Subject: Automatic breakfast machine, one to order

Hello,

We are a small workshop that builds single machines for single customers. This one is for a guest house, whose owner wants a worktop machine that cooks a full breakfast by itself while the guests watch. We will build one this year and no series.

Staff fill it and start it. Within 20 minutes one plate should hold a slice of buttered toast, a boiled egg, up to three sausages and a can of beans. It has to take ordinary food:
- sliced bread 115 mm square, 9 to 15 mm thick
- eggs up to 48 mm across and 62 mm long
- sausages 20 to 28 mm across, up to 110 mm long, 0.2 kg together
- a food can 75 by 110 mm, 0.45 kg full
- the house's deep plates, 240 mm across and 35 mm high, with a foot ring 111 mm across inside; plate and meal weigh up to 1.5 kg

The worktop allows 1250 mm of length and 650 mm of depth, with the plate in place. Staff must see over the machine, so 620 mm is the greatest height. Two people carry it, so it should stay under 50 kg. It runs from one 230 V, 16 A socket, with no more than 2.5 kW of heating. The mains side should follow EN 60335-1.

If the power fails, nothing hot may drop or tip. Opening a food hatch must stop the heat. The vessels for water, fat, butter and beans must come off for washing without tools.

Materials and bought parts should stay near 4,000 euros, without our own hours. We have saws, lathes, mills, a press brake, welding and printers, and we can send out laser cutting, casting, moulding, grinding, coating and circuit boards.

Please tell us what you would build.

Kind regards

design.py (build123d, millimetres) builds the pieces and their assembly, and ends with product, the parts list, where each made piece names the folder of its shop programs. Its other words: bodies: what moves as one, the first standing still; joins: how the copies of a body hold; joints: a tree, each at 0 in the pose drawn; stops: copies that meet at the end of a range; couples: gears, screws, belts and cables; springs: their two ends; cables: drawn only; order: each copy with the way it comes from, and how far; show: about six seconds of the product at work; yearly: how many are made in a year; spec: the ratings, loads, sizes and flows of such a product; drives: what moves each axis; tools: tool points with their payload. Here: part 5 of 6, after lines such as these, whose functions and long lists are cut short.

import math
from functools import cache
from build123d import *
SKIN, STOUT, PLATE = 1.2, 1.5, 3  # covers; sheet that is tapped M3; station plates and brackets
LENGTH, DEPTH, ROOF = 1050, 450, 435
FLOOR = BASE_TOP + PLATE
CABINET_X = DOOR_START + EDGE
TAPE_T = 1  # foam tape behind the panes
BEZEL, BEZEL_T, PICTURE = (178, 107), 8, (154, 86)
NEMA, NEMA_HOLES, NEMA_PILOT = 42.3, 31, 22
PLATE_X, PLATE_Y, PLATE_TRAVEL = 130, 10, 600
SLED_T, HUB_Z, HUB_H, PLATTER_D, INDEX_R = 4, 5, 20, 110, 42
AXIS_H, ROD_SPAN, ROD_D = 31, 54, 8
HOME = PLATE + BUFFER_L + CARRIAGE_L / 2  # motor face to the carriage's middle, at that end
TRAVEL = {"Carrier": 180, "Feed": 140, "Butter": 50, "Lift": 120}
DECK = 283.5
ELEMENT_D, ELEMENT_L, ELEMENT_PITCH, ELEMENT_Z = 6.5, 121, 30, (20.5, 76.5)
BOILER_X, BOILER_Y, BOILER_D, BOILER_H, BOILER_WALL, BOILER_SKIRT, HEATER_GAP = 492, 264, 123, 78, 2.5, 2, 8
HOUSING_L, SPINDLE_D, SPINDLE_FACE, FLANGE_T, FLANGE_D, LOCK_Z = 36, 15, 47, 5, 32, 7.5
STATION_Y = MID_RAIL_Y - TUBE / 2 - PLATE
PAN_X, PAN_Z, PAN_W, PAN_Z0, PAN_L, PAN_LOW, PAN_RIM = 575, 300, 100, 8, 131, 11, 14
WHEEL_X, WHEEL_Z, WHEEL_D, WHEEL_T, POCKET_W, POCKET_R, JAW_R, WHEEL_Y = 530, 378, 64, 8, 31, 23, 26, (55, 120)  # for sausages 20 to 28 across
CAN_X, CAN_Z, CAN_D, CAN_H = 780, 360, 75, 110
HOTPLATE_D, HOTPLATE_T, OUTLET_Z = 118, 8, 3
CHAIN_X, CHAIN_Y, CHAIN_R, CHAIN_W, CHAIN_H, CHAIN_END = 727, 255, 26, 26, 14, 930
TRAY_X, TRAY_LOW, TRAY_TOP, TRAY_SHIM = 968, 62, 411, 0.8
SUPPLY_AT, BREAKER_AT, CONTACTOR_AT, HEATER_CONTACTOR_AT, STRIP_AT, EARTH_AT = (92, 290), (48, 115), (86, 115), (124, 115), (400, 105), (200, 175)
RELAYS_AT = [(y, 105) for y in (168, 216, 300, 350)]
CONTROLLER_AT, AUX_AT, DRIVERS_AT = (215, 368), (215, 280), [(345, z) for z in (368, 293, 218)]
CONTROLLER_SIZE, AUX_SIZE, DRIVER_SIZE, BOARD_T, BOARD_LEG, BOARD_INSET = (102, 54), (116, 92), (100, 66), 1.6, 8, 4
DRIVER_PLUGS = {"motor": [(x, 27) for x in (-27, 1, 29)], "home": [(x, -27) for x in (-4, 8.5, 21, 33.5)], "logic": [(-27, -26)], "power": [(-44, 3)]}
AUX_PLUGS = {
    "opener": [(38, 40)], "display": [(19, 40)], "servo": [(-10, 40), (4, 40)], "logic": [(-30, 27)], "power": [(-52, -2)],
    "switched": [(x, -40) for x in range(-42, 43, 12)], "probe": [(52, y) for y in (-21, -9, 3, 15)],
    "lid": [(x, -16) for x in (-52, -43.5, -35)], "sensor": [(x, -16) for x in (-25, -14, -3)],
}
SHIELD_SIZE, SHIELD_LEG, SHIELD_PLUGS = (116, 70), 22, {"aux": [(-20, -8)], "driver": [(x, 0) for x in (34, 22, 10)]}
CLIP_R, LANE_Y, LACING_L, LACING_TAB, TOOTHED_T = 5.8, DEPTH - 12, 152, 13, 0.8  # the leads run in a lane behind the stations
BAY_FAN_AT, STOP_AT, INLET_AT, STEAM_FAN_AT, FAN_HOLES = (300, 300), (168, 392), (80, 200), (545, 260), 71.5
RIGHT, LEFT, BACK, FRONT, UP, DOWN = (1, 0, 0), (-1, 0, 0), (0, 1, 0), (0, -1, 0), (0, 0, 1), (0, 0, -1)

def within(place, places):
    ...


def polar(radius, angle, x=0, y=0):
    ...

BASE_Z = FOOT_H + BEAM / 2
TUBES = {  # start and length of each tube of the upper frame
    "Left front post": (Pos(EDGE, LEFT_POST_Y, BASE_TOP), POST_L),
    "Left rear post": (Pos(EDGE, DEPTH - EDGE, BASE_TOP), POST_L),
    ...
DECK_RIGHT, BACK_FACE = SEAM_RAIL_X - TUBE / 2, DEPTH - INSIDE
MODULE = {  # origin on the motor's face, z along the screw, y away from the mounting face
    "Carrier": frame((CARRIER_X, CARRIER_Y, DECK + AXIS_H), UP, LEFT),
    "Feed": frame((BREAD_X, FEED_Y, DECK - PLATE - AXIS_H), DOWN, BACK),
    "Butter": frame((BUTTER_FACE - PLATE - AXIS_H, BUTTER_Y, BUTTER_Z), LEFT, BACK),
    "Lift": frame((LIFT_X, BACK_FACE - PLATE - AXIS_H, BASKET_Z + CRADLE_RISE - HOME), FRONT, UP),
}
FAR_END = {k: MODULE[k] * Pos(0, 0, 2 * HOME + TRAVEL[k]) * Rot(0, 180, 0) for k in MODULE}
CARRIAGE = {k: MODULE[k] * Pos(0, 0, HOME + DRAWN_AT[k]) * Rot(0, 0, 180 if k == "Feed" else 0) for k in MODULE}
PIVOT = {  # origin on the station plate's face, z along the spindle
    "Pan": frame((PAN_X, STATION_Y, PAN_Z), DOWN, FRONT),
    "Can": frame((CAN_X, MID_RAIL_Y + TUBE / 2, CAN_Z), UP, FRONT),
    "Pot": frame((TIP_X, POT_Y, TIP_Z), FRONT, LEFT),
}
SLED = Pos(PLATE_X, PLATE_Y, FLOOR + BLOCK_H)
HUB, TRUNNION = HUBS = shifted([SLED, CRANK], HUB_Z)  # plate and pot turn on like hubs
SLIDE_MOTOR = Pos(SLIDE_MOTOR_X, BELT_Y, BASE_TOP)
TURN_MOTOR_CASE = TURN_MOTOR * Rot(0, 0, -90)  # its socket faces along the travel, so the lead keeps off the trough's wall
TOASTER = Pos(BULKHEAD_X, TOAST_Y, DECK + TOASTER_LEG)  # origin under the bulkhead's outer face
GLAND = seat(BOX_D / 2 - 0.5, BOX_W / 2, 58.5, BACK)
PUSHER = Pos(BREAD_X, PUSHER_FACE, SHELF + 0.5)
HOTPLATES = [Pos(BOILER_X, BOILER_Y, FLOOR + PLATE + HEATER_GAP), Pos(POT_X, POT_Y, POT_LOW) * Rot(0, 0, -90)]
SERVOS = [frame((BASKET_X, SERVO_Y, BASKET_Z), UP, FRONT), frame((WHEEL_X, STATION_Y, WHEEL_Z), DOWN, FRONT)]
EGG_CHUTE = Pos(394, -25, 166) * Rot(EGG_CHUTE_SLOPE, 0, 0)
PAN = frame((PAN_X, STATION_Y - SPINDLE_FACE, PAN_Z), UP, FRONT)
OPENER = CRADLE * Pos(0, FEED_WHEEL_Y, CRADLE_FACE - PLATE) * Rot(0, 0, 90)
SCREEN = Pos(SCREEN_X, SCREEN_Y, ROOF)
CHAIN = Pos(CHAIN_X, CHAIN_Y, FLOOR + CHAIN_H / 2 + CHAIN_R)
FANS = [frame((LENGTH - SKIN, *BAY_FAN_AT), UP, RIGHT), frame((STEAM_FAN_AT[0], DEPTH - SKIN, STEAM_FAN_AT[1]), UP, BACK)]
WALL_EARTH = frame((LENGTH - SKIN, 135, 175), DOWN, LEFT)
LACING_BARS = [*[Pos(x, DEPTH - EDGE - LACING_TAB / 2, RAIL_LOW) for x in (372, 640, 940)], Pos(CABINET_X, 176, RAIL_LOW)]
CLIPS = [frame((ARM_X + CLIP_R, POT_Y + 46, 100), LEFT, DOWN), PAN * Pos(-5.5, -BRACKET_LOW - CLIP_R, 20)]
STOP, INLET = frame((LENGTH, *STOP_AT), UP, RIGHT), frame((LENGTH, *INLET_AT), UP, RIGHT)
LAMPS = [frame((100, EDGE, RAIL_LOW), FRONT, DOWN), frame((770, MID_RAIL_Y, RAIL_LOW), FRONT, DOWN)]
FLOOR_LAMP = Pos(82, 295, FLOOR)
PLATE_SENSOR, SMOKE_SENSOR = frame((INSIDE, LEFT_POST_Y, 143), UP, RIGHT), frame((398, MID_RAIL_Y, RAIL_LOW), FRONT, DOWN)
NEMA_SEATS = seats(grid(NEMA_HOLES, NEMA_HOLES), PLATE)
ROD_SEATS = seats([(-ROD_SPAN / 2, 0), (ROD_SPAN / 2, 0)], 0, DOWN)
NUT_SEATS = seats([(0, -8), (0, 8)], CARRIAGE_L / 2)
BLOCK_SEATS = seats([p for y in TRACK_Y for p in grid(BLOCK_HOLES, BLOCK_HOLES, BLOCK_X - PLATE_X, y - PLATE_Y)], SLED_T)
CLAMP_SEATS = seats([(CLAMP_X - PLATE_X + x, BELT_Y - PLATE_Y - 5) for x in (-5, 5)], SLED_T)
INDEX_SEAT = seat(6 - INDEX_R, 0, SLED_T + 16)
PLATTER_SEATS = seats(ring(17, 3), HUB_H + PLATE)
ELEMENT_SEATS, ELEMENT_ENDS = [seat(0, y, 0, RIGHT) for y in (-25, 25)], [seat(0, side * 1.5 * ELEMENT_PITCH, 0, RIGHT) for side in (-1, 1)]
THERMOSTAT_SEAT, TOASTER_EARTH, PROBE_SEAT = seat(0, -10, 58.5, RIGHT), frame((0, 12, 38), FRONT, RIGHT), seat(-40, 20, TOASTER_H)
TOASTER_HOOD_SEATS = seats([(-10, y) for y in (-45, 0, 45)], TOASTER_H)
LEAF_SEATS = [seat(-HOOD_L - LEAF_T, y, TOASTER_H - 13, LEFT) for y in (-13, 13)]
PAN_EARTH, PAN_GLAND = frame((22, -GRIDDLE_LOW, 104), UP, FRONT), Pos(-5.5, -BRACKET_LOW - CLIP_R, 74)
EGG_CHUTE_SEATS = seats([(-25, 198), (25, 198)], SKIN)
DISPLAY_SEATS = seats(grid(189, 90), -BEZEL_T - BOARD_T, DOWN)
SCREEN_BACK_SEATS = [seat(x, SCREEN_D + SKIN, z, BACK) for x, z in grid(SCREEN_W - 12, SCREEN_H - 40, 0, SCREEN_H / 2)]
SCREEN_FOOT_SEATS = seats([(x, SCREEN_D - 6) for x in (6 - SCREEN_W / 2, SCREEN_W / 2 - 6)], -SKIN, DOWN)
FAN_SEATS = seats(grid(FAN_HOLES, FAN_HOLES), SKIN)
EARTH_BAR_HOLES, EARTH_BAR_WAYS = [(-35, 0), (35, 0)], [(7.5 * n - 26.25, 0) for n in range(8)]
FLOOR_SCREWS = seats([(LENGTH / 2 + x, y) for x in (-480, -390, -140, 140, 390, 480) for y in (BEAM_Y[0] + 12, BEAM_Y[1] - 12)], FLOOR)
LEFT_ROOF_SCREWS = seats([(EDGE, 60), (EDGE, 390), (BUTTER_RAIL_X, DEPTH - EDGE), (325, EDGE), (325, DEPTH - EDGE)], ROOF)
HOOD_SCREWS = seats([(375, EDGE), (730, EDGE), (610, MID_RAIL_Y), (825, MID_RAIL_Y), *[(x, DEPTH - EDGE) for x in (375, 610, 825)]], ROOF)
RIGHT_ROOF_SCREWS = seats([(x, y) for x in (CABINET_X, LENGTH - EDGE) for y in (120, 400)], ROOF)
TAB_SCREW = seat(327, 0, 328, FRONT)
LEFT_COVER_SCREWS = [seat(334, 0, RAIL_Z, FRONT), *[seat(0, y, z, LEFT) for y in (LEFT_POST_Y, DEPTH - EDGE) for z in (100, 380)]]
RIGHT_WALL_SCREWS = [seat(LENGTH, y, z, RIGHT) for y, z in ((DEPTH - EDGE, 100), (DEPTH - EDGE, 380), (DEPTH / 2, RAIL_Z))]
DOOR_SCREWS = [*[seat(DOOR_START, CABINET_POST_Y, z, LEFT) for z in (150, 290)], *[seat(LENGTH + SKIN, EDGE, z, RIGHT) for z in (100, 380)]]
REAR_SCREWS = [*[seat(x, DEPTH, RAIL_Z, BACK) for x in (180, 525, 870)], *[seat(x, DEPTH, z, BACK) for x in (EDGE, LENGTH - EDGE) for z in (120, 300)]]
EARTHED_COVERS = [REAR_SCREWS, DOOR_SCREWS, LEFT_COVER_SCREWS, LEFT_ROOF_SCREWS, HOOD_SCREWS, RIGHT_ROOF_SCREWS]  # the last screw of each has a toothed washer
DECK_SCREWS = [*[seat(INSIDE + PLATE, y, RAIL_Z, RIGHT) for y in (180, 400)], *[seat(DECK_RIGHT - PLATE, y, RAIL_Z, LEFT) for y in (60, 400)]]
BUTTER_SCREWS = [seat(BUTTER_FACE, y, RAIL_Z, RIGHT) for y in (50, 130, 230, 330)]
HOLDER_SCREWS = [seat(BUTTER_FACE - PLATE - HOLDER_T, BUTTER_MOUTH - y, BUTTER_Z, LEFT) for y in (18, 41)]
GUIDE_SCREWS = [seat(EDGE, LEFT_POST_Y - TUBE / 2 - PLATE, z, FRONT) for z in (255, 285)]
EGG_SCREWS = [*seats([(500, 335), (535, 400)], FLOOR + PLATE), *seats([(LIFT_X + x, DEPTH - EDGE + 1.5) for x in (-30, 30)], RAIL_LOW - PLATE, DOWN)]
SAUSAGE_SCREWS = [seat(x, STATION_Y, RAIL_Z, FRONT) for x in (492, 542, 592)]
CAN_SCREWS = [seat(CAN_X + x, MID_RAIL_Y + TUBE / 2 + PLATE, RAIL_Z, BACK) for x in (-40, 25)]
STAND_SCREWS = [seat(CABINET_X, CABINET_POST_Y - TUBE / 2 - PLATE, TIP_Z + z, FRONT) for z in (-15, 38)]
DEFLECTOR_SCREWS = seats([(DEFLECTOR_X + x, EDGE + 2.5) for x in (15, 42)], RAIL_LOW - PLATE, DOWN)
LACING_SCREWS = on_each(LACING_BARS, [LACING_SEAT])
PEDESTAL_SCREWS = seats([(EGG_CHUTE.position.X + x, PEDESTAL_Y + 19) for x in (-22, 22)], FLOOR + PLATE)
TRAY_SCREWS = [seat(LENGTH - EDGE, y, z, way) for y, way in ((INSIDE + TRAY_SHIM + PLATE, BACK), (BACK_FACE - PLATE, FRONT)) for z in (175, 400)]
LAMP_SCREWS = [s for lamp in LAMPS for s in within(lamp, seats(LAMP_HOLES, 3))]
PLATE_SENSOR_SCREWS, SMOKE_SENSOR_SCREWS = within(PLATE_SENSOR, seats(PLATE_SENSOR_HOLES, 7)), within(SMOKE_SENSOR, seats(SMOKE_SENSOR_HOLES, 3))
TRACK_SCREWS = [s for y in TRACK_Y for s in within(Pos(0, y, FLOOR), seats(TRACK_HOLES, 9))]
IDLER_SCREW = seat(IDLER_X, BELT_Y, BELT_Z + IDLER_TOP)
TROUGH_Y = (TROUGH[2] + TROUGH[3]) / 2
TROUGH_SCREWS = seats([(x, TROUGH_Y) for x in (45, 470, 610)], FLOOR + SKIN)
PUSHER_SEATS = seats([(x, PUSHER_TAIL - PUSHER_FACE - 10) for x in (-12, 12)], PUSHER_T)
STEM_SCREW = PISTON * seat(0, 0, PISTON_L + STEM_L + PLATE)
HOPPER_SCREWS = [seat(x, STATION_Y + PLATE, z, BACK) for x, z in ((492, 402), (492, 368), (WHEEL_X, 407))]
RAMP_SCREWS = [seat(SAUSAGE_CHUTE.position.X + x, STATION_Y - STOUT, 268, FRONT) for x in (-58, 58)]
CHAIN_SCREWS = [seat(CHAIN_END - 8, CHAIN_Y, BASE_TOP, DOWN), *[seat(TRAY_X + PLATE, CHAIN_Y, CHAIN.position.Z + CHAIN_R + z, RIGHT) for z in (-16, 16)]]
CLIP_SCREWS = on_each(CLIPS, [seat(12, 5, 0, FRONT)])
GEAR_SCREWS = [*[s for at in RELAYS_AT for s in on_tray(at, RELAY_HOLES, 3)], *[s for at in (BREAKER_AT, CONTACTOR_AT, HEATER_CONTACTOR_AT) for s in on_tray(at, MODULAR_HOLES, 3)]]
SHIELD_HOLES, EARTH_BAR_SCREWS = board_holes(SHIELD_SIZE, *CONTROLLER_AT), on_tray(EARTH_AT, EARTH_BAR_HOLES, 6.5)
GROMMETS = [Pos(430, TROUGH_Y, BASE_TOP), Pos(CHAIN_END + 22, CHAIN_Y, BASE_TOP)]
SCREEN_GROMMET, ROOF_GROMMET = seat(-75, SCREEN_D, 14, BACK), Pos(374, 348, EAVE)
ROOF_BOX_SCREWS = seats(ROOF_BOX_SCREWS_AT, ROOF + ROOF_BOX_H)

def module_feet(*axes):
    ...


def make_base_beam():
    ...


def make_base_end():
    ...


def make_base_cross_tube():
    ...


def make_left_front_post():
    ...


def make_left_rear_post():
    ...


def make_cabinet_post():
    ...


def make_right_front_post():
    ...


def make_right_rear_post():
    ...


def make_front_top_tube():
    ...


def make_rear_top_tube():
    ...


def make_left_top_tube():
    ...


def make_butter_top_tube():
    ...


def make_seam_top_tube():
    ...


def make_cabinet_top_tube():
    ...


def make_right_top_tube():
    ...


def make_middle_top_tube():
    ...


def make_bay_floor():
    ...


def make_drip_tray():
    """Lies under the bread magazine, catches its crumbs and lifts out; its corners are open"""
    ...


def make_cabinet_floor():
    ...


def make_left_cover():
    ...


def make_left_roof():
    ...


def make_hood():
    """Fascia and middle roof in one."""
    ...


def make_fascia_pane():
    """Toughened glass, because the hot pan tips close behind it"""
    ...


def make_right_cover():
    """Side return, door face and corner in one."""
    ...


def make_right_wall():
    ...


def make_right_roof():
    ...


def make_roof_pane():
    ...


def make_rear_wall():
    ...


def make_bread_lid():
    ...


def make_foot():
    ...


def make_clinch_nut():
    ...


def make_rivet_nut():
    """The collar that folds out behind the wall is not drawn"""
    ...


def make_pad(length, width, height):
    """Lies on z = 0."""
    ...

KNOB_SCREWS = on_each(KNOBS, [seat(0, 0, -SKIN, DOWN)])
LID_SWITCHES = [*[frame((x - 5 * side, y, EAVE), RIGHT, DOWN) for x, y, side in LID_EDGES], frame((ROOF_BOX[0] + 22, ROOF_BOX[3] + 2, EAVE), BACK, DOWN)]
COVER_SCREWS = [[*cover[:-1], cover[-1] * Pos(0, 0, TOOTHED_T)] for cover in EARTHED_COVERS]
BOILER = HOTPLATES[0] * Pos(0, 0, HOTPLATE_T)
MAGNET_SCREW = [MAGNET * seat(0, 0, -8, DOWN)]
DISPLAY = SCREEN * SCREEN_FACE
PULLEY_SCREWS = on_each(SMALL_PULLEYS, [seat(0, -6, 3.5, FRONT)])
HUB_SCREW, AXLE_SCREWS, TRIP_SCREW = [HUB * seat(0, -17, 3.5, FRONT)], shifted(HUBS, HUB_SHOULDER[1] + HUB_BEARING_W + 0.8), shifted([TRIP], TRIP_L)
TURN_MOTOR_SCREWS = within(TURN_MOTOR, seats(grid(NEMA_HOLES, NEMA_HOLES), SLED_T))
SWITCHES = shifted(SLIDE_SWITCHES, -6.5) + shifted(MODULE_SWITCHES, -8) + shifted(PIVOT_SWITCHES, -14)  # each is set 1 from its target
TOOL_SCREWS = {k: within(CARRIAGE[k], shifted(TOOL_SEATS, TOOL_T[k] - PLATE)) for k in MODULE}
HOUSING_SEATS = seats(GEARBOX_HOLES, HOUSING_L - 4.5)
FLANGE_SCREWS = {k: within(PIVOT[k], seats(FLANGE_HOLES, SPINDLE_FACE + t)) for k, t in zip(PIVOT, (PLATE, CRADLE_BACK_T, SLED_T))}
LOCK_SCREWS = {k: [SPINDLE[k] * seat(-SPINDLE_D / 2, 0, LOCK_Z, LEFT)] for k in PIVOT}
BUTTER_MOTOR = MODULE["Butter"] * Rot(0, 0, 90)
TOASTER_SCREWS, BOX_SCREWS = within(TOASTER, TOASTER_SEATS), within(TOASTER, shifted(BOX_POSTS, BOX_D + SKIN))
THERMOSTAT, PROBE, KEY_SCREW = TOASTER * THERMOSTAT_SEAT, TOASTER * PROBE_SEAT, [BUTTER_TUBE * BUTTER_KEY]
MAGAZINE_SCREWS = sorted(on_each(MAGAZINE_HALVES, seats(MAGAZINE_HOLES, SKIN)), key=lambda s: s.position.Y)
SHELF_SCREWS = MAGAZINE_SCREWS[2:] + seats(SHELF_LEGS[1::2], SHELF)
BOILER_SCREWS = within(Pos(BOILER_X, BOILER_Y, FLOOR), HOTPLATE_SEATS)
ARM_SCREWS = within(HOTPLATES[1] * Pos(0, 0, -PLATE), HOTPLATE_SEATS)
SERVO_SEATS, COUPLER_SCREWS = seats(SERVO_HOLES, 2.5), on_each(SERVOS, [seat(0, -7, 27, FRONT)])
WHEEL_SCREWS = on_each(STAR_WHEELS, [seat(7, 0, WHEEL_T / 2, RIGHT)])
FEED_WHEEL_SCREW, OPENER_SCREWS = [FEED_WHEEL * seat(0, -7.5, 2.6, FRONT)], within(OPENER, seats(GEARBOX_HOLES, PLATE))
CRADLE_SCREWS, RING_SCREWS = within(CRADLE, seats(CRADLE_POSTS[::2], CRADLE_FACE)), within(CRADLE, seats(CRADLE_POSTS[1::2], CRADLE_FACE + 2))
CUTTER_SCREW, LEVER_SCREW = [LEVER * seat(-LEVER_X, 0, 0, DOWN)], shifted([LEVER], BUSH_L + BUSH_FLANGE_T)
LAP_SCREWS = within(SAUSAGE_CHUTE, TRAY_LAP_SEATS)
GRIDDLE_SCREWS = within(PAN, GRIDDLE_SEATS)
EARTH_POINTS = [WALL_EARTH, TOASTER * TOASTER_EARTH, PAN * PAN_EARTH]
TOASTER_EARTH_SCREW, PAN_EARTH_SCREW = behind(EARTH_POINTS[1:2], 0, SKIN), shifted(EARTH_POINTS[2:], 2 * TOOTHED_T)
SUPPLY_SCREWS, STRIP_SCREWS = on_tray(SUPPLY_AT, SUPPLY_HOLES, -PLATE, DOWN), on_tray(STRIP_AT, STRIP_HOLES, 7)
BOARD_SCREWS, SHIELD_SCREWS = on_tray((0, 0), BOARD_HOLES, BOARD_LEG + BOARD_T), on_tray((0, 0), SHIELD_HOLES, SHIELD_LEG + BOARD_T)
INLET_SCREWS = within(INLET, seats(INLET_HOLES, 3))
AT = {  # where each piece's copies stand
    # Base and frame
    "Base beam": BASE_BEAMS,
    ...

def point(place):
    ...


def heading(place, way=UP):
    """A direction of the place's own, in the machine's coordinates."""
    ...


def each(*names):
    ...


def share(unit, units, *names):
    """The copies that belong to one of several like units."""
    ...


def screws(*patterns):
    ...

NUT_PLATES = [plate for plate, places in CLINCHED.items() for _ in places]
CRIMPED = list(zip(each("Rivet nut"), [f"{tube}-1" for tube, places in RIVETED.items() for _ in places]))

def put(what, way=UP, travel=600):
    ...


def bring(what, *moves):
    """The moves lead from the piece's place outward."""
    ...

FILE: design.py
def fasten(*patterns):
    """One step for the screws that point the same way."""
    ways = {}
    for at in (at for places in patterns for at in places):
        ways.setdefault(tuple(heading(at)), []).append(at)
    return [put(screws(places), way, 12 + max(float(name.split("x")[-1].replace(",", "-").split("-")[0]) for name in screws(places))) for way, places in ways.items()]


def group(name, first, *steps):
    return {"group": name, "steps": [{"put": [first] if isinstance(first, str) else first}, *steps]}


def offer(name, copies=None):
    """One step for the nuts that come from the same side."""
    nuts = [(nut, tuple(heading(at))) for nut, at in zip(each(name), AT[name]) if not copies or nut in copies]
    return [put([nut for nut, side in nuts if side == way], way, 15) for way in dict.fromkeys(side for _, side in nuts)]


def clinch(plate):
    return offer("Clinch nut", [nut for nut, host in zip(each("Clinch nut"), NUT_PLATES) if host == plate])


def cover_screws(pattern):
    n = EARTHED_COVERS.index(pattern)
    return [*offer("Toothed washer", [f"Toothed washer-{len(EARTH_POINTS) + n + 1}"]), *fasten(COVER_SCREWS[n])]


def hub_steps(n, *on_hub):
    """Builds the hub aside and screws it onto its stub axle."""
    out, back = heading(HUBS[n]), heading(HUBS[n], DOWN)
    lower, upper = ([f"Hub bearing inner ring-{2 * n + k}", f"Hub bearing outer ring-{2 * n + k}"] for k in (1, 2))
    bearings = [put(lower, back, 30), put(f"Hub spacer-{n + 1}", out, 30), put(upper, out, 30)]
    return [
        put(f"Stub axle-{n + 1}", out, 30), group(f"hub {n + 1}", f"Turntable hub-{n + 1}", *bearings, *on_hub),
        put(f"@hub {n + 1}", out, 30), put(f"Axle washer-{n + 1}", out, 30), *fasten([AXLE_SCREWS[n]]),
    ]


def lid_steps(n, name, *more):
    return [group(name, f"{name}-1", put(f"Knob-{n + 1}", UP, 20), *fasten([KNOB_SCREWS[n]]), *more), put(f"@{name}", UP, 150)]


def switch_steps(n):
    way = heading(SWITCHES[n])
    return [put(f"Home switch-{n + 1}", way, 30), put(f"Switch nut-{n + 1}", way, 30)]


def module_group(k, *tool_steps):
    out, back, length = heading(MODULE[k]), heading(MODULE[k], DOWN), 2 * HOME + TRAVEL[k] + 30
    brackets, buffers = share(k, MODULE, "Axis bracket"), share(k, MODULE, "Rod buffer")
    return group(
        f"{k} module", brackets[0],
        put(each(f"{k} motor", f"{k} lead screw", f"{k} nut"), back, length), *fasten(within(MODULE[k], NEMA_SEATS)),
        put(each(f"{k} rod"), out, 40), *fasten(within(MODULE[k], ROD_SEATS)), put(buffers[0], out, length),
        group(f"{k} carriage", share(k, MODULE, "Axis carriage"), put(share(k, MODULE, "Ball bush"), out, 50)),
        put(f"@{k} carriage", out, length), *fasten(within(CARRIAGE[k], NUT_SEATS)), put(buffers[1], out, 20),
        put(brackets[1], out, 20), *fasten(within(FAR_END[k], ROD_SEATS)), *switch_steps(2 + list(MODULE).index(k)), *tool_steps,
    )


def pivot_steps(k):
    """The spindle is pressed in on the bench, against the inner rings; the pilot ring then centres the gearbox on it."""
    inner, outer = share(k, PIVOT, "Pivot bearing inner ring"), share(k, PIVOT, "Pivot bearing outer ring")
    out, back = heading(PIVOT[k]), heading(PIVOT[k], DOWN)
    return [
        group(
            f"{k} housing", share(k, PIVOT, "Pivot housing"), put([inner[0], outer[0]], out, 40), put(share(k, PIVOT, "Bearing spacer", "Inner spacer"), out, 40),
            put([inner[1], outer[1]], out, 20), put(share(k, PIVOT, "Pivot spindle"), out, 50), put(share(k, PIVOT, "Pilot ring"), back, 20),
        ),
        put(share(k, PIVOT, "Worm motor", "Worm motor shaft"), back, 40), put(f"@{k} housing", out, 40), *fasten(within(PIVOT[k], HOUSING_SEATS)),
        *fasten(LOCK_SCREWS[k]), *switch_steps(6 + list(PIVOT).index(k)),
    ]


def earth_steps(n):
    return [put(f"{name}-{n + 1}", heading(EARTH_POINTS[n]), 20) for name in ("Toothed washer", "Earth tag")]


FRAME_STEPS = [
    {"put": ["Base beam-1"]}, put(each("Base end", "Base cross tube"), BACK, 80), put("Base beam-2", BACK, 80),
    put([f"{name}-1" for name in TUBES if name.endswith("post")], UP, 40),
    put(["Front top tube-1", "Rear top tube-1"], UP, 40), put([f"{name} top tube-1" for name in ("Left", "Butter", "Seam", "Cabinet", "Right")], UP, 40),
    put("Middle top tube-1", UP, 40), *[step for tube in TUBES for step in offer("Rivet nut", [nut for nut, host in CRIMPED if host == f"{tube}-1"])],
    put(each("Foot"), DOWN, 20), put("Grommet-1", LEFT, 20), put("Grommet-2", RIGHT, 20),
    put(each("Lamp", "Smoke sensor"), DOWN, 30), *fasten(LAMP_SCREWS + SMOKE_SENSOR_SCREWS), put("Plate sensor-1", RIGHT, 30), *fasten(PLATE_SENSOR_SCREWS),
]
FLOOR_STEPS = [
    group(
        "bay floor", "Bay floor-1", *clinch("Bay floor"),
        put(each("Slide motor", "Slide motor shaft"), DOWN, 40), *fasten(within(SLIDE_MOTOR, NEMA_SEATS)), put("Motor pulley-1", UP, 30), *fasten(PULLEY_SCREWS[:1]),
        put(each("Idler", "Idler sleeve"), UP, 30), *fasten([IDLER_SCREW]), {"put": ["Slide belt-1"], "in_place": "wound"},
        put(each("Rail"), UP, 30), *fasten(TRACK_SCREWS), *switch_steps(0), *switch_steps(1),
        put("Cable trough-1", UP, 30), *fasten(TROUGH_SCREWS), put("Trough grommet-1", UP, 30), put("Floor lamp-1", UP, 30),
    ),
    bring("@bay floor", (0, 0, 50), (0, -520, 0)),
    put("Cabinet floor-1", FRONT, 520), put("Floor grommet-1", UP, 30), *fasten(FLOOR_SCREWS), put(each("Rail block"), LEFT, 100), put(each("Rail buffer"), UP, 30),
]
CARRIAGE_STEPS = [
    group(
        "plate carriage", "Plate carriage-1",
        put(each("Turn motor", "Turn motor shaft"), DOWN, 40), *fasten(TURN_MOTOR_SCREWS), put("Motor pulley-2", UP, 30), *fasten(PULLEY_SCREWS[1:]),
        put("Belt clamp-1", DOWN, 30), *fasten(within(SLED, CLAMP_SEATS)),
        *hub_steps(0, put("Hub pulley-1", DOWN, 30), *fasten(HUB_SCREW)), {"put": ["Turn belt-1"], "in_place": "wound"},
        put("Index sensor-1", UP, 30), *fasten([SLED * INDEX_SEAT]), put("Platter-1", UP, 30), put("Index magnet-1", UP, 20), *fasten(within(HUB, PLATTER_SEATS)),
    ),
    bring("@plate carriage", (0, 0, 30), (0, -250, 0)), *fasten(within(SLED, BLOCK_SEATS)),
]
TOAST_STEPS = [
    group(
        "butter press", "Butter plate-1", *clinch("Butter plate"),
        module_group("Butter", put("Butter arm-1", LEFT, 30), *fasten(TOOL_SCREWS["Butter"])),
        put("@Butter module", LEFT, 60), *fasten(module_feet("Butter")), put("Butter holder-1", LEFT, 60), *fasten(HOLDER_SCREWS),
        group("piston", "Butter stem-1", put("Butter piston-1", FRONT, 20)), put("@piston", LEFT, 60), *fasten([STEM_SCREW]),
    ),
    bring("@butter press", (0, 0, -40), (0, -420, 0)), *fasten(BUTTER_SCREWS),
    group(
        "toast deck", "Toast deck-1", *clinch("Toast deck"),
        module_group("Carrier"), put("@Carrier module", UP, 200), *fasten(module_feet("Carrier")),
        module_group("Feed", put("Pusher post-1", UP, 40), *fasten(TOOL_SCREWS["Feed"])),
        bring("@Feed module", (0, 0, -2), (0, -35, 0), (0, 0, -120)), *fasten(module_feet("Feed")),
        put(each("Toaster leg"), UP, 20),
        group(
            "toaster", "Reflector-1", put("Thermostat-1", RIGHT, 20), put("Stud nut-1", LEFT, 20), *fasten(TOASTER_EARTH_SCREW), *earth_steps(1), put("Nut-10", RIGHT, 20),
            put(each("Toaster element"), LEFT, 150), put(each("Cover post"), RIGHT, 20),
            group("terminal cover", "Terminal cover-1", put("Cable gland-1", BACK, 20), put("Gland nut-1", FRONT, 20)), put("@terminal cover", RIGHT, 40), *fasten(BOX_SCREWS),
        ),
        put("@toaster", UP, 200), *fasten(TOASTER_SCREWS), put("Crumb tray-1", LEFT, 135),
        group("fork", "Fork plate-1", put("Fork-1", UP, 20), put("Toast rack-1", UP, 20)), bring("@fork", (0, 0, 1), (-125, 0, 0), (0, 0, 150)), *fasten(TOOL_SCREWS["Carrier"]),
        group("toaster hood", "Toaster hood-1", put("Probe-1", UP, 20), put("Stud nut-2", DOWN, 20), put("Stripper leaf-1", LEFT, 20), *fasten(within(TOASTER, LEAF_SEATS))),
        put("@toaster hood", UP, 100), *fasten(within(TOASTER, TOASTER_HOOD_SEATS)),
        group("magazine", "Magazine shelf-1", put(each("Magazine half"), UP, 20), *fasten(MAGAZINE_SCREWS[:2]), put(each("Nut")[10:], DOWN, 20)),
        put(each("Shelf leg"), UP, 20), bring("@magazine", (0, 0, 4), (0, 30, 0), (0, 0, 150)), *fasten(SHELF_SCREWS),
        put("Pusher-1", UP, 150), *fasten(within(PUSHER, PUSHER_SEATS)),
    ),
    bring("@toast deck", (0, 0, -100), (0, -480, 0)), *fasten(DECK_SCREWS),
    put("Toast guide-1", FRONT, 200), *fasten(GUIDE_SCREWS),
]
EGG_STEPS = [
    group(
        "egg station", "Egg plate-1", *clinch("Egg plate"),
        module_group("Lift"), put("@Lift module", FRONT, 250), *fasten(module_feet("Lift")),
        put(each("Heater spacer"), UP, 20),
        put("Boiler hotplate-1", UP, 40), *fasten(BOILER_SCREWS), put("Egg boiler-1", UP, 400), put("Level probe-1", UP, 30),
        group(
            "basket", "Servo cradle-1", put("Flanged bush-1", FRONT, 20), put(["Servo-1", "Servo output-1"], DOWN, 60), *fasten(within(SERVOS[0], SERVO_SEATS)),
            group("basket on its axle", "Egg basket-1", put("Basket axle-1", LEFT, 20)), put("@basket on its axle", FRONT, 60), *fasten(COUPLER_SCREWS[:1]),
        ),
        bring("@basket", (0, -1, 0), (0, 0, 100), (0, -200, 0)), *fasten(TOOL_SCREWS["Lift"]),
    ),
    put("@egg station", BACK, 300), *fasten(EGG_SCREWS),
    group("pedestal", "Chute pedestal-1", *clinch("Chute pedestal")), put("@pedestal", UP, 30), *fasten(PEDESTAL_SCREWS), bring("Egg chute-1", (0, 0, 10), (0, -400, 0)), *fasten(within(EGG_CHUTE, EGG_CHUTE_SEATS)),
]
SAUSAGE_STEPS = [
    group(
        "sausage station", "Sausage plate-1", *clinch("Sausage plate"),
        *pivot_steps("Pan"),
        group("pan bracket", "Pan bracket-1", put("Cable clip-2", DOWN, 20), *fasten(CLIP_SCREWS[1:])), put("@pan bracket", FRONT, 60), *fasten(FLANGE_SCREWS["Pan"]),
        put(each("Pan spacer"), UP, 20), put("Pan hotplate-1", UP, 40), *fasten(GRIDDLE_SCREWS), *earth_steps(2), *fasten(PAN_EARTH_SCREW),
        put("Frying pan-1", UP, 40), put(each("Pan screw"), DOWN, 25),
        group("sausage chute", "Sausage ramp-1", put("Sausage chute-1", DOWN, 40), *fasten(LAP_SCREWS), *offer("Lap nut")),
        put("@sausage chute", DOWN, 40), *fasten(RAMP_SCREWS),
        put(["Servo-2", "Servo output-2"], FRONT, 50), *fasten(within(SERVOS[1], SERVO_SEATS)), put(each("Lock nut")[:4], BACK, 40),
        group("hopper", "Sausage hopper-1", *clinch("Sausage hopper"), put("Flanged bush-2", FRONT, 20), put(each("Star wheel"), UP, 100), put("Wheel axle-1", FRONT, 200), *fasten(WHEEL_SCREWS)),
        put(each("Hopper spacer"), FRONT, 30), put("@hopper", FRONT, 200), *fasten(HOPPER_SCREWS, COUPLER_SCREWS[1:]),
    ),
    bring("@sausage station", (0, 0, -40), (0, -320, 0)), *fasten(SAUSAGE_SCREWS),
]
BEAN_STEPS = [
    group(
        "pot station", "Pot stand-1", *pivot_steps("Pot"),
        group("crank", "Pot crank-1", *hub_steps(1), put("Trip-1", LEFT, 30), *fasten(TRIP_SCREW)), put("@crank", LEFT, 30), *fasten(FLANGE_SCREWS["Pot"]),
        group("pot arm", "Pot arm-1", put("Cable clip-1", RIGHT, 20), *fasten(CLIP_SCREWS[:1])), put("@pot arm", LEFT, 40), *fasten(within(TRUNNION, PLATTER_SEATS)),
        put("Bean hotplate-1", UP, 20), *fasten(ARM_SCREWS), put("Bean pot-1", UP, 80), put(each("Pot screw"), DOWN, 20),
    ),
    bring("@pot station", (0, 0, 10), (22, 0, 0), (0, 450, 0)), *fasten(STAND_SCREWS),
    group(
        "can station", "Can plate-1", *pivot_steps("Can"), put("Cradle back-1", FRONT, 30), *fasten(FLANGE_SCREWS["Can"]), put(each("Cradle post"), FRONT, 20),
        group(
            "opener", "Can cradle-1", put(each("Opener motor", "Opener motor shaft"), BACK, 30), *fasten(OPENER_SCREWS),
            put("Feed wheel-1", FRONT, 20), *fasten(FEED_WHEEL_SCREW),
        ),
        put("@opener", FRONT, 60), *fasten(CRADLE_SCREWS), put("Can ring-1", FRONT, 100), *fasten(RING_SCREWS),
        bring("Bean can-1", (0, -6, 0), (-140, 0, 0)),  # in use it goes in from the roof, with the cradle upright and the lever open
        group("cutter", "Cutter pin-1", put("Cutter-1", BACK, 20), put("Cutter lever-1", BACK, 20), *fasten(CUTTER_SCREW)), put("@cutter", LEFT, 60), put("Stop pin-1", BACK, 20),
        bring("Wave washer-1", (0, -2, 0), (-40, 0, 0)), bring("Lever bush-1", (0, -6, 0), (-40, 0, 0)), *fasten(LEVER_SCREW), put("Lock nut-5", BACK, 10),
        put("Lever spring-1", UP, 30),
    ),
    bring("@can station", (0, 0, -40), (0, -320, 0)), *fasten(CAN_SCREWS),
    bring("Bean deflector-1", (0, 0, -3), (0, -150, 0)), *fasten(DEFLECTOR_SCREWS),
]
ELECTRIC_STEPS = [
    put(each("Lacing bar"), DOWN, 20), *[step for at in LACING_SCREWS for step in fasten([at])],
    group(
        "tray", "Electrical tray-1", *clinch("Electrical tray"), put("Power supply-1", RIGHT, 100), *fasten(SUPPLY_SCREWS),
        put(each("Breaker", "Contactor", "Heater contactor", "Heater relay", "Terminal strip", "Earth bar", "Board leg", "Shield leg"), RIGHT, 100),
        *fasten(GEAR_SCREWS, STRIP_SCREWS, EARTH_BAR_SCREWS), put(each("Controller", "Auxiliary board", "Driver board"), RIGHT, 100), *fasten(BOARD_SCREWS),
        put("Controller shield-1", RIGHT, 100), *fasten(SHIELD_SCREWS),
    ),
    bring("Cable chain-1", (0, 0, 10), (0, 250, 0)), *fasten(CHAIN_SCREWS[:1]), put("@tray", RIGHT, 120), put(each("Tray shim"), RIGHT, 30), *fasten(TRAY_SCREWS, CHAIN_SCREWS[1:]),
]
COVER_STEPS = [
    group("rear wall", "Rear wall-1", put("Fan-2", FRONT, 30), *fasten(within(FANS[1], FAN_SEATS)), put(each("Nut")[4:8], FRONT, 20)), put("@rear wall", BACK, 60), *cover_screws(REAR_SCREWS),
    group(
        "right wall", "Right wall-1", put("Fan-1", LEFT, 30), *fasten(within(FANS[0], FAN_SEATS)), put(each("Nut")[:4], LEFT, 20),
        put("Mains inlet-1", RIGHT, 40), *fasten(INLET_SCREWS), put(each("Inlet nut"), LEFT, 30),
        put("Earth stud-1", RIGHT, 20), *earth_steps(0), put("Nut-9", LEFT, 20),
        put("Stop button-1", RIGHT, 40), put("Stop contacts-1", LEFT, 40),
    ),
    put("@right wall", RIGHT, 100), *fasten(RIGHT_WALL_SCREWS), put("Right cover-1", FRONT, 120), *cover_screws(DOOR_SCREWS),
    put("Left cover-1", FRONT, 560), *cover_screws(LEFT_COVER_SCREWS), *fasten([TAB_SCREW]),
    group("left roof", "Left roof-1", put("Lid switch-1", DOWN, 20)), put("@left roof", UP, 40), *cover_screws(LEFT_ROOF_SCREWS),
    group(
        "hood", "Hood-1", put(each("Glazing tape")[:2], BACK, 20), put("Fascia pane-1", BACK, 30), put(each("Lid switch")[1:], DOWN, 20), put("Grommet-4", UP, 20),
        group("screen", "Screen housing-1", bring(each("Display", "Display glass"), heading(DISPLAY, (0, 0, -10)), heading(DISPLAY, (0, -140, 0))), *fasten(within(DISPLAY, DISPLAY_SEATS))),
        put("@screen", UP, 40), *fasten(within(SCREEN, SCREEN_FOOT_SEATS)), put("Screen back-1", BACK, 30), *fasten(within(SCREEN, SCREEN_BACK_SEATS)), put("Grommet-3", BACK, 20),
    ),
    bring("@hood", (0, -6, 0), (0, 0, 260)), *cover_screws(HOOD_SCREWS),
    group("right roof", "Right roof-1", put(each("Glazing tape")[2:], DOWN, 20), put("Roof pane-1", DOWN, 20)),
    put("@right roof", UP, 40), *cover_screws(RIGHT_ROOF_SCREWS),
    group("butter tube", "Butter tube-1", *fasten(KEY_SCREW)), put("@butter tube", UP, 120),
    *lid_steps(0, "Bread lid", put("Switch magnet-1", DOWN, 20)), *lid_steps(1, "Sausage lid", put("Switch magnet-2", DOWN, 20)),
    *lid_steps(2, "Cabinet lid"), *lid_steps(3, "Egg lid", put("Switch magnet-3", DOWN, 20)),
    group("magnet", "Magnet bracket-1", put("Lid magnet-1", DOWN, 20), *fasten(MAGNET_SCREW), put("Lock nut-6", UP, 20)),
    group("roof box", "Roof box-1", put("@magnet", DOWN, 80), *fasten(ROOF_BOX_SCREWS), put("Switch magnet-4", DOWN, 20)),
    put("@roof box", UP, 150),
    bring("Drip tray-1", (0, 0, 85), (0, -460, 0)), bring("Dinner plate-1", (0, 0, 10), (0, -300, 0)),
]
ORDER = FRAME_STEPS + FLOOR_STEPS + CARRIAGE_STEPS + TOAST_STEPS + EGG_STEPS + SAUSAGE_STEPS + BEAN_STEPS + ELECTRIC_STEPS + COVER_STEPS

# ---------------------------------------------------------------- Wiring
# Supply rails
#   230 V 16 A   inlet > residual current breaker > contactor, whose coil the stop button holds; it feeds the 24 V supply and the heater contactor
#   230 V 2.5 kW heater contactor, both poles > four solid state relays > terminal strip > thermostats > toaster 800 W, boiler 600 W, pan 700 W, beans 400 W
#   24 V 10 A    supply > three driver boards (steppers, switches, index sensor) and the auxiliary board (opener bridge 1.5 A, lamps, fans, relay inputs, heater contactor)
#   6.5 V 2 A    converter on the auxiliary board > both servos, which move one at a time
#   5 V 2 A      converter on the auxiliary board > controller, display, encoder, probes, driver logic
# Drivers and inputs; each stepper driver is trimmed to its own motor's current
#   driver board 1   carrier, feed and butter steppers, 1.3 A, with their home switches
#   driver board 2   lift stepper, 1.3 A, pan and can steppers, 1.5 A, with their home switches
#   driver board 3   slide and pot steppers, 1.5 A, turn stepper, 1 A, with both slide switches, the index sensor and the pot's switch
#   auxiliary board  opener motor and encoder, servos, display, four probes, four relays, the heater contactor's coil, three lamps on one output, two fans, clock,
#                    and on its port expander the plate, level and smoke sensors and the lids' switches (sausage lid and egg lid in series)
#   controller shield  a keyed header for each board's ribbon
# The heater contactor is closed only while the machine cooks. An open lid, smoke or a probe over its limit drops it and halts the axes; the stop button cuts everything.
# On the auxiliary board the contactor's coil current runs through all four lid switches in series, so an open lid cuts the heat even if the controller hangs.
# The port expander only reads these switches, and a diode across the coil spares their contacts.
# Each worm axis has one dimple, at one end of its range, and is homed toward that end.
# Each heater lead carries live and neutral. It is drawn to its live way only, and its neutral goes to the strip's fifth way
# Every earth wire has a way of its own on the earth bar; the toaster's is the third core of its lead and goes by the strip's last way.
# The bay's fan blows inward, and the steam fan outward, so that steam keeps out of the electrical bay.
# Plugs on the leads' ends and the ties on the lacing bars are not drawn
# The worm gears and the fine screws hold their loads, so no axis has a brake.
WINDOW_Y, TIED_Y = BACK_FACE - 22, LACING_BARS[3].position.Y + 3  # where leads fan out in the bay, and where the pot's are tied
SLACK_BOW, SLACK_Z = 60, (200, 232)  # the pot's leads bow out behind their tie, and this slack is drawn forward as the pot pours

TRAY_FACE = TRAY_X + PLATE
MOTOR_LEAD, SIGNAL_LEAD, RIBBON = (3.5, "black rubber"), (2.5, "grey rubber"), (1.2, "grey plastic")
HEATER_LEAD, HOT_LIVE, HOT_NEUTRAL, POWER_LEAD = (5.5, "white silicone"), (2.2, "brown silicone"), (2.2, "blue silicone"), (4, "red rubber")
TWO_CORE, POT_LEAD, PROBE_LEAD = (3.5, "white rubber"), (5.5, "black silicone"), (2.5, "grey silicone")
LIVE, NEUTRAL, EARTH, HOT_EARTH = (3, "brown plastic"), (3, "blue plastic"), (3, "green-yellow plastic"), (2.5, "green-yellow silicone")


def way_along(body, corners, radius):
    """Straight runs with round corners."""
    corners = [Vector(p) for p in dict.fromkeys(corners)]
    ways = [(b - a).normalized() for a, b in zip(corners, corners[1:])]
    stations = [(corners[0], ways[0])]
    for corner, a, b in zip(corners[1:], ways, ways[1:]):
        cut = radius * math.tan(math.radians(a.get_angle(b)) / 2)
        stations += [(corner - a * cut, a), (corner + b * cut, b)]
    stations.append((corners[-1], ways[-1]))
    return [[body, [round(v, 2) for v in at], [round(v, 3) for v in way]] for at, way in stations]


def cable(kind, corners, moving=None, moving_corners=(), on="frame"):
    """Where it starts on a moving body, it hangs free from there to the frame."""
    d, finish = kind
    start = way_along(moving, moving_corners, 3.4 * d) if moving else []
    return {"d": d, "finish": finish, "through": start + way_along(on, corners, 3.4 * d)}


def to(**where):
    """A straight leg."""
    return where


def route(start, *legs):
    corners = [dict(zip("xyz", start))]
    for leg in legs:
        corners.append({**corners[-1], **leg})
    return [tuple(c.values()) for c in corners]


def terminal(at, dy=0, dz=0, height=BOARD_LEG + BOARD_T):
    return TRAY_FACE + height, at[0] + dy, at[1] + dz


def driver_plug(board, kind, n=0):
    return terminal(DRIVERS_AT[board], *DRIVER_PLUGS[kind][n])


def aux_plug(kind, n=0):
    return terminal(AUX_AT, *AUX_PLUGS[kind][n])


def down_to(end, level):
    return [to(x=level, y=end[1], z=end[2]), to(x=end[0])]


def by_lane(z, end, level, inside=WINDOW_Y):
    """Along the rear wall at this height, through the tray's window and down onto a terminal."""
    return [to(y=LANE_Y, z=z), to(x=level), to(y=inside), *down_to(end, level)]


def rising(z, end, level, inside=WINDOW_Y):
    """Up the rear wall, behind the other leads, and into the lane."""
    return [to(y=LANE_Y + 7), *by_lane(z, end, level, inside)]


def by_chain(side, lift, end, level):
    """From under the floor through the cross tube and the cable chain; side and lift are its place in the bundle."""
    y, low, high, bend = CHAIN_Y + side, FLOOR + 7.5 + lift, CHAIN.position.Z + CHAIN_R + 0.5 - lift, CHAIN_X - CHAIN_R - 0.5 + lift
    corner = (high - low) * 0.29
    loop = [to(x=bend + corner), to(x=bend, z=low + corner), to(z=high - corner), to(x=bend + corner, z=high)]
    return [to(y=y, z=BASE_Z - lift), to(x=GROMMETS[1].position.X + lift), to(z=low), *loop, to(x=level), to(z=high + 32), *down_to(end, level)]


def bridge(kind, start, end, level):
    """A lead between two terminals on the tray."""
    return cable(kind, route(start, to(x=level), *down_to(end, level)))


def motor_socket(place, length):
    return point(place * Pos(0, NEMA / 2 + 5, 4.5 - length))


def worm_socket(k):
    return point(PIVOT[k] * Pos(-75.5, 0, -48 - PLATE))


def switch_end(n):
    return point(SWITCHES[n] * Pos(0, 0, 26))


def strip_way(n):
    return terminal(STRIP_AT, 0, 12 * n - 30, 15)


def relay_screw(n, dy, dz):
    return terminal(RELAYS_AT[n], dy, dz, 23)


def case_screw(at, dy, dz):
    return terminal(at, dy, dz, 48)


def supply_screw(dy):
    return terminal(SUPPLY_AT, dy, -100, 16)


def earth_way(n):
    return terminal(EARTH_AT, *EARTH_BAR_WAYS[n], 9)


def earth_tag(n):
    return point(EARTH_POINTS[n] * Pos(0, -16, TOOTHED_T + 2))


def shield_plug(kind, n=0):
    return terminal(CONTROLLER_AT, *SHIELD_PLUGS[kind][n], SHIELD_LEG + BOARD_T)


def hotplate_outlet(n):
    return point(HOTPLATES[n] * Pos(*polar(HOTPLATE_D / 2 + 6, 135), OUTLET_Z))


def rolling(kind, start, legs, side, lift, end, level):
    """A carriage lead: tied to the arm, it rolls in the trough and leaves by its grommet."""
    y, low = TROUGH_Y + side, FLOOR + 7
    loop = [*legs, to(x=TIE_X + 28, y=y, z=TIE_Z), to(x=TIE_X - 30), to(z=low), to(x=TIE_X)]
    fixed = route((GROMMETS[0].position.X - 25, y, low), to(x=GROMMETS[0].position.X + lift), to(z=BASE_Z - lift), *by_chain(side, lift, end, level))
    return cable(kind, fixed, "plate carriage", route(start, *loop))


def from_pot(kind, x, y, z, legs):
    """Up the pot's arm, at x and y in its clip, and in a free loop to the lacing bar at this height."""
    clip = CLIPS[0].position
    on_arm = route(hotplate_outlet(1), to(x=clip.X + x, y=clip.Y + y), to(z=clip.Z + 15))
    bow = route((CABINET_X + 2 * x, TIED_Y + SLACK_BOW, SLACK_Z[0]), to(z=SLACK_Z[1]), to(y=TIED_Y), to(z=z), *legs)
    return cable(kind, bow, "pot", on_arm)


def from_pan(kind, x, y, z, legs, start=None):
    """Under the pan's bracket, at x and y in its clip, and in a free loop to the frame at this height."""
    u, v, w = point(CLIPS[1] * Pos(x, y))
    approach = route(start, to(y=start[1] + 14, z=w - 6), to(x=u, y=v - 18, z=w)) if start else route(point(PAN * PAN_GLAND * Pos(x, y)))
    return cable(kind, route((655, PAN_GAP_Y, z), to(x=690), *legs), "pan", approach + route((u, v + 14, w), to(x=u + 5, y=PAN_GAP_Y, z=w - 14)))


def in_toaster(kind, *corners):
    """A wire inside the terminal cover, in the toaster's coordinates."""
    return cable(kind, [tuple(point(TOASTER * Pos(*corner))) for corner in corners])


def to_strip(z, n, level):
    return by_lane(z, strip_way(n), level, STRIP_AT[0])


TIE = SLED * Pos(0, TROUGH_Y - PLATE_Y, SLED_T + 2)
SHEATH_END, STAT_TABS = tuple((GLAND * Pos(0, 0, -12)).position), [tuple(THERMOSTAT_SEAT.position + (8, y, 0)) for y in (5, -5)]
FRONT_ENDS, REAR_ENDS = ([(12, end.position.Y, z) for z in ELEMENT_Z] for end in ELEMENT_ENDS)
LID_SWITCH_ENDS = [point(at * Pos(12, 0, 3)) for at in LID_SWITCHES]
LAMP_END = point(LAMPS[1] * Pos(-75, 0, 2))
PAN_GAP_Y = STATION_Y - HOUSING_L - 11
TIE_X, _, TIE_Z = point(TIE)


def beside(at, x=0, y=0, z=0):
    return at[0] + x, at[1] + y, at[2] + z


STEPPER_LEADS = [
    cable(MOTOR_LEAD, route(motor_socket(MODULE["Carrier"], 34), to(z=366), *by_lane(366, driver_plug(0, "motor", 0), 1013))),
    cable(MOTOR_LEAD, route(motor_socket(MODULE["Feed"], 34), to(z=205), *rising(328, driver_plug(0, "motor", 1), 1009))),
    cable(MOTOR_LEAD, route(motor_socket(BUTTER_MOTOR, 34), to(z=419), to(x=90, y=215), to(y=360), to(y=400, z=332), *by_lane(332, driver_plug(0, "motor", 2), 1005))),
    cable(MOTOR_LEAD, route(motor_socket(MODULE["Lift"], 34), to(y=352), to(x=392), *rising(318, driver_plug(1, "motor", 0), 1013))),
    cable(MOTOR_LEAD, route(worm_socket("Pan"), *by_lane(PAN_Z, driver_plug(1, "motor", 1), 1009))),
    cable(MOTOR_LEAD, route(worm_socket("Can"), *by_lane(CAN_Z, driver_plug(1, "motor", 2), 1005))),
    cable(MOTOR_LEAD, route(motor_socket(SLIDE_MOTOR, 40), to(y=130), to(y=200, z=BASE_Z - 1.5), *by_chain(-1.9, 1.5, driver_plug(2, "motor", 0), 999))),
    rolling(MOTOR_LEAD, motor_socket(TURN_MOTOR_CASE, 23), [to(x=190), to(z=TIE_Z)], 1.9, 1.5, driver_plug(2, "motor", 1), 999),
    cable(MOTOR_LEAD, route(worm_socket("Pot"), to(x=958), *by_lane(265, driver_plug(2, "motor", 2), 1005))),
]
SWITCH_LEADS = [
    cable(SIGNAL_LEAD, route(switch_end(0), to(z=BASE_Z - 5), to(y=200), *by_chain(2.6, -1.6, driver_plug(2, "home", 0), 996))),
    cable(SIGNAL_LEAD, route(switch_end(1), to(z=BASE_Z - 5), to(y=200), *by_chain(0, -1.6, driver_plug(2, "home", 1), 996))),
    rolling(SIGNAL_LEAD, point(SLED * INDEX_SEAT * Pos(-14, 0, -10)), [to(x=68), to(y=147), to(x=TIE_X + 28)], -2.6, -1.6, driver_plug(2, "home", 2), 996),
    cable(SIGNAL_LEAD, route(switch_end(2), to(x=26), *by_lane(DECK + AXIS_H, driver_plug(0, "home", 0), 1016))),
    cable(SIGNAL_LEAD, route(switch_end(3), *rising(325, driver_plug(0, "home", 1), 1016))),
    cable(SIGNAL_LEAD, route(switch_end(4), *by_lane(396, driver_plug(0, "home", 2), 1016))),
    cable(SIGNAL_LEAD, route(switch_end(5), to(z=388), to(x=495), *by_lane(388, driver_plug(1, "home", 0), 1002))),
    cable(SIGNAL_LEAD, route(switch_end(6), to(z=346), to(x=670), *by_lane(346, driver_plug(1, "home", 1), 1002))),
    cable(SIGNAL_LEAD, route(switch_end(7), to(z=308), *by_lane(308, driver_plug(1, "home", 2), 1002))),
    cable(SIGNAL_LEAD, route(switch_end(8), to(y=150), to(z=269), *by_lane(269, driver_plug(2, "home", 3), 1002))),
]
AUXILIARY_LEADS = [
    cable(MOTOR_LEAD, route((540, 367, 290), to(z=322), *by_lane(322, aux_plug("servo", 0), 1005)), "lift", route(point(SERVOS[0] * Pos(10.1, 0, -22)), to(x=485))),
    cable(MOTOR_LEAD, route(point(SERVOS[1] * Pos(10.1, 0, -22)), to(x=503), to(z=404), to(x=570), to(y=300), *by_lane(WHEEL_Z, aux_plug("servo", 1), 1009))),
    cable(MOTOR_LEAD, route((850, 330, 335), *by_lane(335, aux_plug("opener"), 1013)), "can cradle", route(point(OPENER * Pos(-100.5, 0, -30)), to(y=180))),
    cable(MOTOR_LEAD, route(point(DISPLAY * Pos(SCREEN_GROMMET.position.X, -20, -BEZEL_T - BOARD_T)), to(y=85, z=ROOF + 14), to(y=140), to(y=175, z=ROOF + 2), to(y=300),
                            to(y=ROOF_GROMMET.position.Y, z=ROOF + 16), to(x=ROOF_GROMMET.position.X), to(z=399), to(x=394, y=390), *by_lane(399, aux_plug("display"), 1016))),
    cable(MOTOR_LEAD, route(point(LAMPS[0] * Pos(75, 0, 2)), to(x=322), to(y=350), to(y=390, z=393), to(y=LANE_Y), to(x=672), to(y=260), to(y=LAMP_END[1], z=LAMP_END[2]), to(x=LAMP_END[0]))),
    cable(MOTOR_LEAD, route(point(FLOOR_LAMP * Pos(0, 15, 3)), to(y=LANE_Y + 7), to(y=LANE_Y, z=349), to(x=664), to(y=300), to(y=LAMP_END[1], z=LAMP_END[2]), to(x=LAMP_END[0]))),
    cable(MOTOR_LEAD, route(point(LAMPS[1] * Pos(75, 0, 2)), to(x=892), *by_lane(391, aux_plug("switched", 4), 1002))),
    bridge(SIGNAL_LEAD, aux_plug("switched", 5), case_screw(HEATER_CONTACTOR_AT, 0, 32), 1030),
    cable(MOTOR_LEAD, route(point(FANS[0] * Pos(0, -40, -12)), to(z=240), to(x=1012), *down_to(aux_plug("switched", 6), 1012))),
    cable(MOTOR_LEAD, route(point(FANS[1] * Pos(-40, -25, SKIN - 12)), to(x=602), to(z=292), to(x=1002), to(y=WINDOW_Y), *down_to(aux_plug("switched", 7), 1002))),
    cable(PROBE_LEAD, route(point(PROBE * Pos(3.5, 0, 4.5)), to(x=318), to(y=380), to(y=410, z=383), *by_lane(383, aux_plug("probe", 0), 999))),
    cable(PROBE_LEAD, route(hotplate_outlet(0), to(x=425, y=331), to(x=378, y=351), to(x=358, y=400), *rising(311, aux_plug("probe", 1), 999))),
    from_pan(PROBE_LEAD, 2.4, -1.35, 275, by_lane(275, aux_plug("probe", 2), 999)),
    from_pot(PROBE_LEAD, 2.4, -1.35, 296, by_lane(296, aux_plug("probe", 3), 999)),
    cable(TWO_CORE, route(LID_SWITCH_ENDS[0], to(y=412), to(z=372), *by_lane(372, aux_plug("lid", 0), 1019))),
    cable(TWO_CORE, route(LID_SWITCH_ENDS[1], to(y=165), to(y=196, z=404), to(y=300), to(y=400, z=356), *by_lane(356, aux_plug("lid", 1), 1019))),
    cable(TWO_CORE, route(LID_SWITCH_ENDS[2], to(y=345), to(x=388, y=380, z=400), to(y=410, z=363), *by_lane(363, aux_plug("lid", 1), 1019))),
    cable(TWO_CORE, route(LID_SWITCH_ENDS[3], to(x=710), to(y=172), to(y=196, z=404), to(y=300), to(y=400, z=375), *by_lane(375, aux_plug("lid", 2), 1019))),
    cable(SIGNAL_LEAD, route(point(PLATE_SENSOR * Pos(0, 0, 11)), to(x=44), to(z=195), to(x=28, y=168, z=222), to(x=12, y=208), to(y=400), to(x=34), *rising(321, aux_plug("sensor", 0), 1022))),
    cable(PROBE_LEAD, route(point(BOILER * Pos(BOILER_D / 2, 0, BOILER_H + 8)), to(z=190), to(x=612, y=340), *rising(343, aux_plug("sensor", 1), 1022))),
    cable(SIGNAL_LEAD, route(point(SMOKE_SENSOR * Pos(0, -20, 9)), to(y=260), to(x=384, y=400, z=340), *by_lane(340, aux_plug("sensor", 2), 1022))),
    *[bridge(SIGNAL_LEAD, aux_plug("switched", n), relay_screw(n, 13, -24), 1008) for n in range(4)],
    bridge(RIBBON, shield_plug("aux"), aux_plug("logic"), 1011),
    *[bridge(RIBBON, shield_plug("driver", n), driver_plug(n, "logic"), 1011) for n in range(3)],
    *[bridge(POWER_LEAD, supply_screw(12 + 10 * n), end, 1008) for n, end in enumerate([aux_plug("power"), *[driver_plug(n, "power") for n in range(3)]])],
]
HEATER_LEADS = [
    cable(HEATER_LEAD, route(point(TOASTER * Pos(*SHEATH_END)), *to_strip(point(TOASTER * GLAND)[2], 0, 1012))),
    in_toaster(HOT_LIVE, beside(SHEATH_END, 1.5), beside(STAT_TABS[0], 8, 12), STAT_TABS[0]),
    in_toaster(HOT_LIVE, STAT_TABS[1], beside(STAT_TABS[1], 10, -12), beside(FRONT_ENDS[1], 8, 6, -6), FRONT_ENDS[1]),
    in_toaster(HOT_NEUTRAL, beside(SHEATH_END, -1, 0, 1.5), beside(SHEATH_END, 0, -12, 5), beside(REAR_ENDS[1], 6, -9, -4), REAR_ENDS[1]),
    *[in_toaster(kind, upper, beside(upper, 9, 0, -9), beside(lower, 9, 0, 9), lower) for kind, (lower, upper) in ((HOT_LIVE, FRONT_ENDS), (HOT_NEUTRAL, REAR_ENDS))],
    cable(HOT_EARTH, route(point(TOASTER * Pos(*beside(SHEATH_END, -1, 0, -1.5))), to(y=earth_tag(1)[1] + 8, z=earth_tag(1)[2] + 9), to(**dict(zip("xyz", earth_tag(1)))))),
    cable(HEATER_LEAD, route(hotplate_outlet(0), to(x=425, y=331), to(x=386, y=361), *rising(305, strip_way(1), 1012, STRIP_AT[0]))),
    cable(HOT_EARTH, route(hotplate_outlet(0), to(x=425, y=331), to(x=370, y=356), *rising(314.5, earth_way(4), 1019))),
    from_pan(HEATER_LEAD, -1.5, 0, 285, to_strip(285, 2, 1012)),
    from_pan(HOT_EARTH, 2.4, 1.35, 280, by_lane(281, earth_way(5), 1016), earth_tag(2)),
    from_pot(POT_LEAD, -1.5, 0, 279, to_strip(279, 3, 1018)),
    from_pot(HOT_EARTH, 2.4, 1.35, 272, by_lane(272, earth_way(6), 1013)),
]
MAINS_WIRES = [
    *[cable(kind, route(point(INLET * Pos(x, -4, -24)), to(x=1012), to(y=BREAKER_AT[0] + dy, z=175), to(z=BREAKER_AT[1] + 41))) for kind, x, dy in ((LIVE, 6.5, -9), (NEUTRAL, -6.5, 9))],
    bridge(EARTH, point(INLET * Pos(0, 4, -24)), earth_way(0), 1008),
    bridge(EARTH, point(WALL_EARTH * Pos(0, -12, 4.8)), earth_way(1), 1005),
    bridge(EARTH, earth_way(2), supply_screw(-22), 1005),
    bridge(EARTH, earth_way(3), strip_way(5), 1002),
    *[bridge(kind, case_screw(BREAKER_AT, dy, -32), case_screw(CONTACTOR_AT, dy, -32), 1034) for kind, dy in ((LIVE, -9), (NEUTRAL, 9))],
    *[bridge(kind, case_screw(CONTACTOR_AT, dy, 32), supply_screw(dy / 2 - 37), 1031) for kind, dy in ((LIVE, -9), (NEUTRAL, 9))],
    cable((5.5, "grey rubber"), route(case_screw(CONTACTOR_AT, 0, 32), to(x=1040), to(y=120, z=250), to(x=1020, z=STOP_AT[1]), to(y=STOP_AT[0] - 15))),
    *[bridge(kind, case_screw(CONTACTOR_AT, dy, 32), case_screw(HEATER_CONTACTOR_AT, dy, 32), 1034) for kind, dy in ((LIVE, -9), (NEUTRAL, 9))],
    bridge(NEUTRAL, case_screw(HEATER_CONTACTOR_AT, 9, -32), strip_way(4), 1034),
    bridge(LIVE, case_screw(HEATER_CONTACTOR_AT, -9, -32), relay_screw(0, -13, 24), 1041),
    *[bridge(LIVE, relay_screw(n, -13, 24), relay_screw(n + 1, -13, 24), 1006) for n in range(3)],
    *[bridge(LIVE, relay_screw(n, 13, 24), strip_way(n), 1012 + 4 * n) for n in range(4)],
]
CABLES = STEPPER_LEADS + SWITCH_LEADS + AUXILIARY_LEADS + HEATER_LEADS + MAINS_WIRES

if __name__ == "__main__":
    assembly = Compound(children=[
        *[at * make_base_beam() for at in AT["Base beam"]],  # Base beam
        *[at * make_base_end() for at in AT["Base end"]],  # Base end
        *[at * make_base_cross_tube() for at in AT["Base cross tube"]],  # Base cross tube
        *[at * make_left_front_post() for at in AT["Left front post"]],  # Left front post
        *[at * make_left_rear_post() for at in AT["Left rear post"]],  # Left rear post
        *[at * make_cabinet_post() for at in AT["Cabinet post"]],  # Cabinet post
        *[at * make_right_front_post() for at in AT["Right front post"]],  # Right front post
        *[at * make_right_rear_post() for at in AT["Right rear post"]],  # Right rear post
        *[at * make_front_top_tube() for at in AT["Front top tube"]],  # Front top tube
        *[at * make_rear_top_tube() for at in AT["Rear top tube"]],  # Rear top tube
        *[at * make_left_top_tube() for at in AT["Left top tube"]],  # Left top tube
        *[at * make_butter_top_tube() for at in AT["Butter top tube"]],  # Butter top tube
        *[at * make_seam_top_tube() for at in AT["Seam top tube"]],  # Seam top tube
        *[at * make_cabinet_top_tube() for at in AT["Cabinet top tube"]],  # Cabinet top tube
        *[at * make_right_top_tube() for at in AT["Right top tube"]],  # Right top tube
        *[at * make_middle_top_tube() for at in AT["Middle top tube"]],  # Middle top tube
        *[at * make_rivet_nut() for at in AT["Rivet nut"]],  # Rivet nut
        *[at * make_foot() for at in AT["Foot"]],  # Foot
        *[at * make_bay_floor() for at in AT["Bay floor"]],  # Bay floor
        *[at * make_clinch_nut() for at in AT["Clinch nut"]],  # Clinch nut
        *[at * make_drip_tray() for at in AT["Drip tray"]],  # Drip tray
        *[at * make_cabinet_floor() for at in AT["Cabinet floor"]],  # Cabinet floor
        *[at * make_left_cover() for at in AT["Left cover"]],  # Left cover
        *[at * make_left_roof() for at in AT["Left roof"]],  # Left roof
        *[at * make_hood() for at in AT["Hood"]],  # Hood
        *[at * make_right_cover() for at in AT["Right cover"]],  # Right cover
        *[at * make_right_wall() for at in AT["Right wall"]],  # Right wall
        *[at * make_right_roof() for at in AT["Right roof"]],  # Right roof
        *[at * make_rear_wall() for at in AT["Rear wall"]],  # Rear wall
        *[at * make_fascia_pane() for at in AT["Fascia pane"]],  # Fascia pane
        *[at * make_roof_pane() for at in AT["Roof pane"]],  # Roof pane
        *[at * make_pad(64, 8, TAPE_T) for at in AT["Glazing tape"]],  # Glazing tape
        *[at * make_bread_lid() for at in AT["Bread lid"]],  # Bread lid
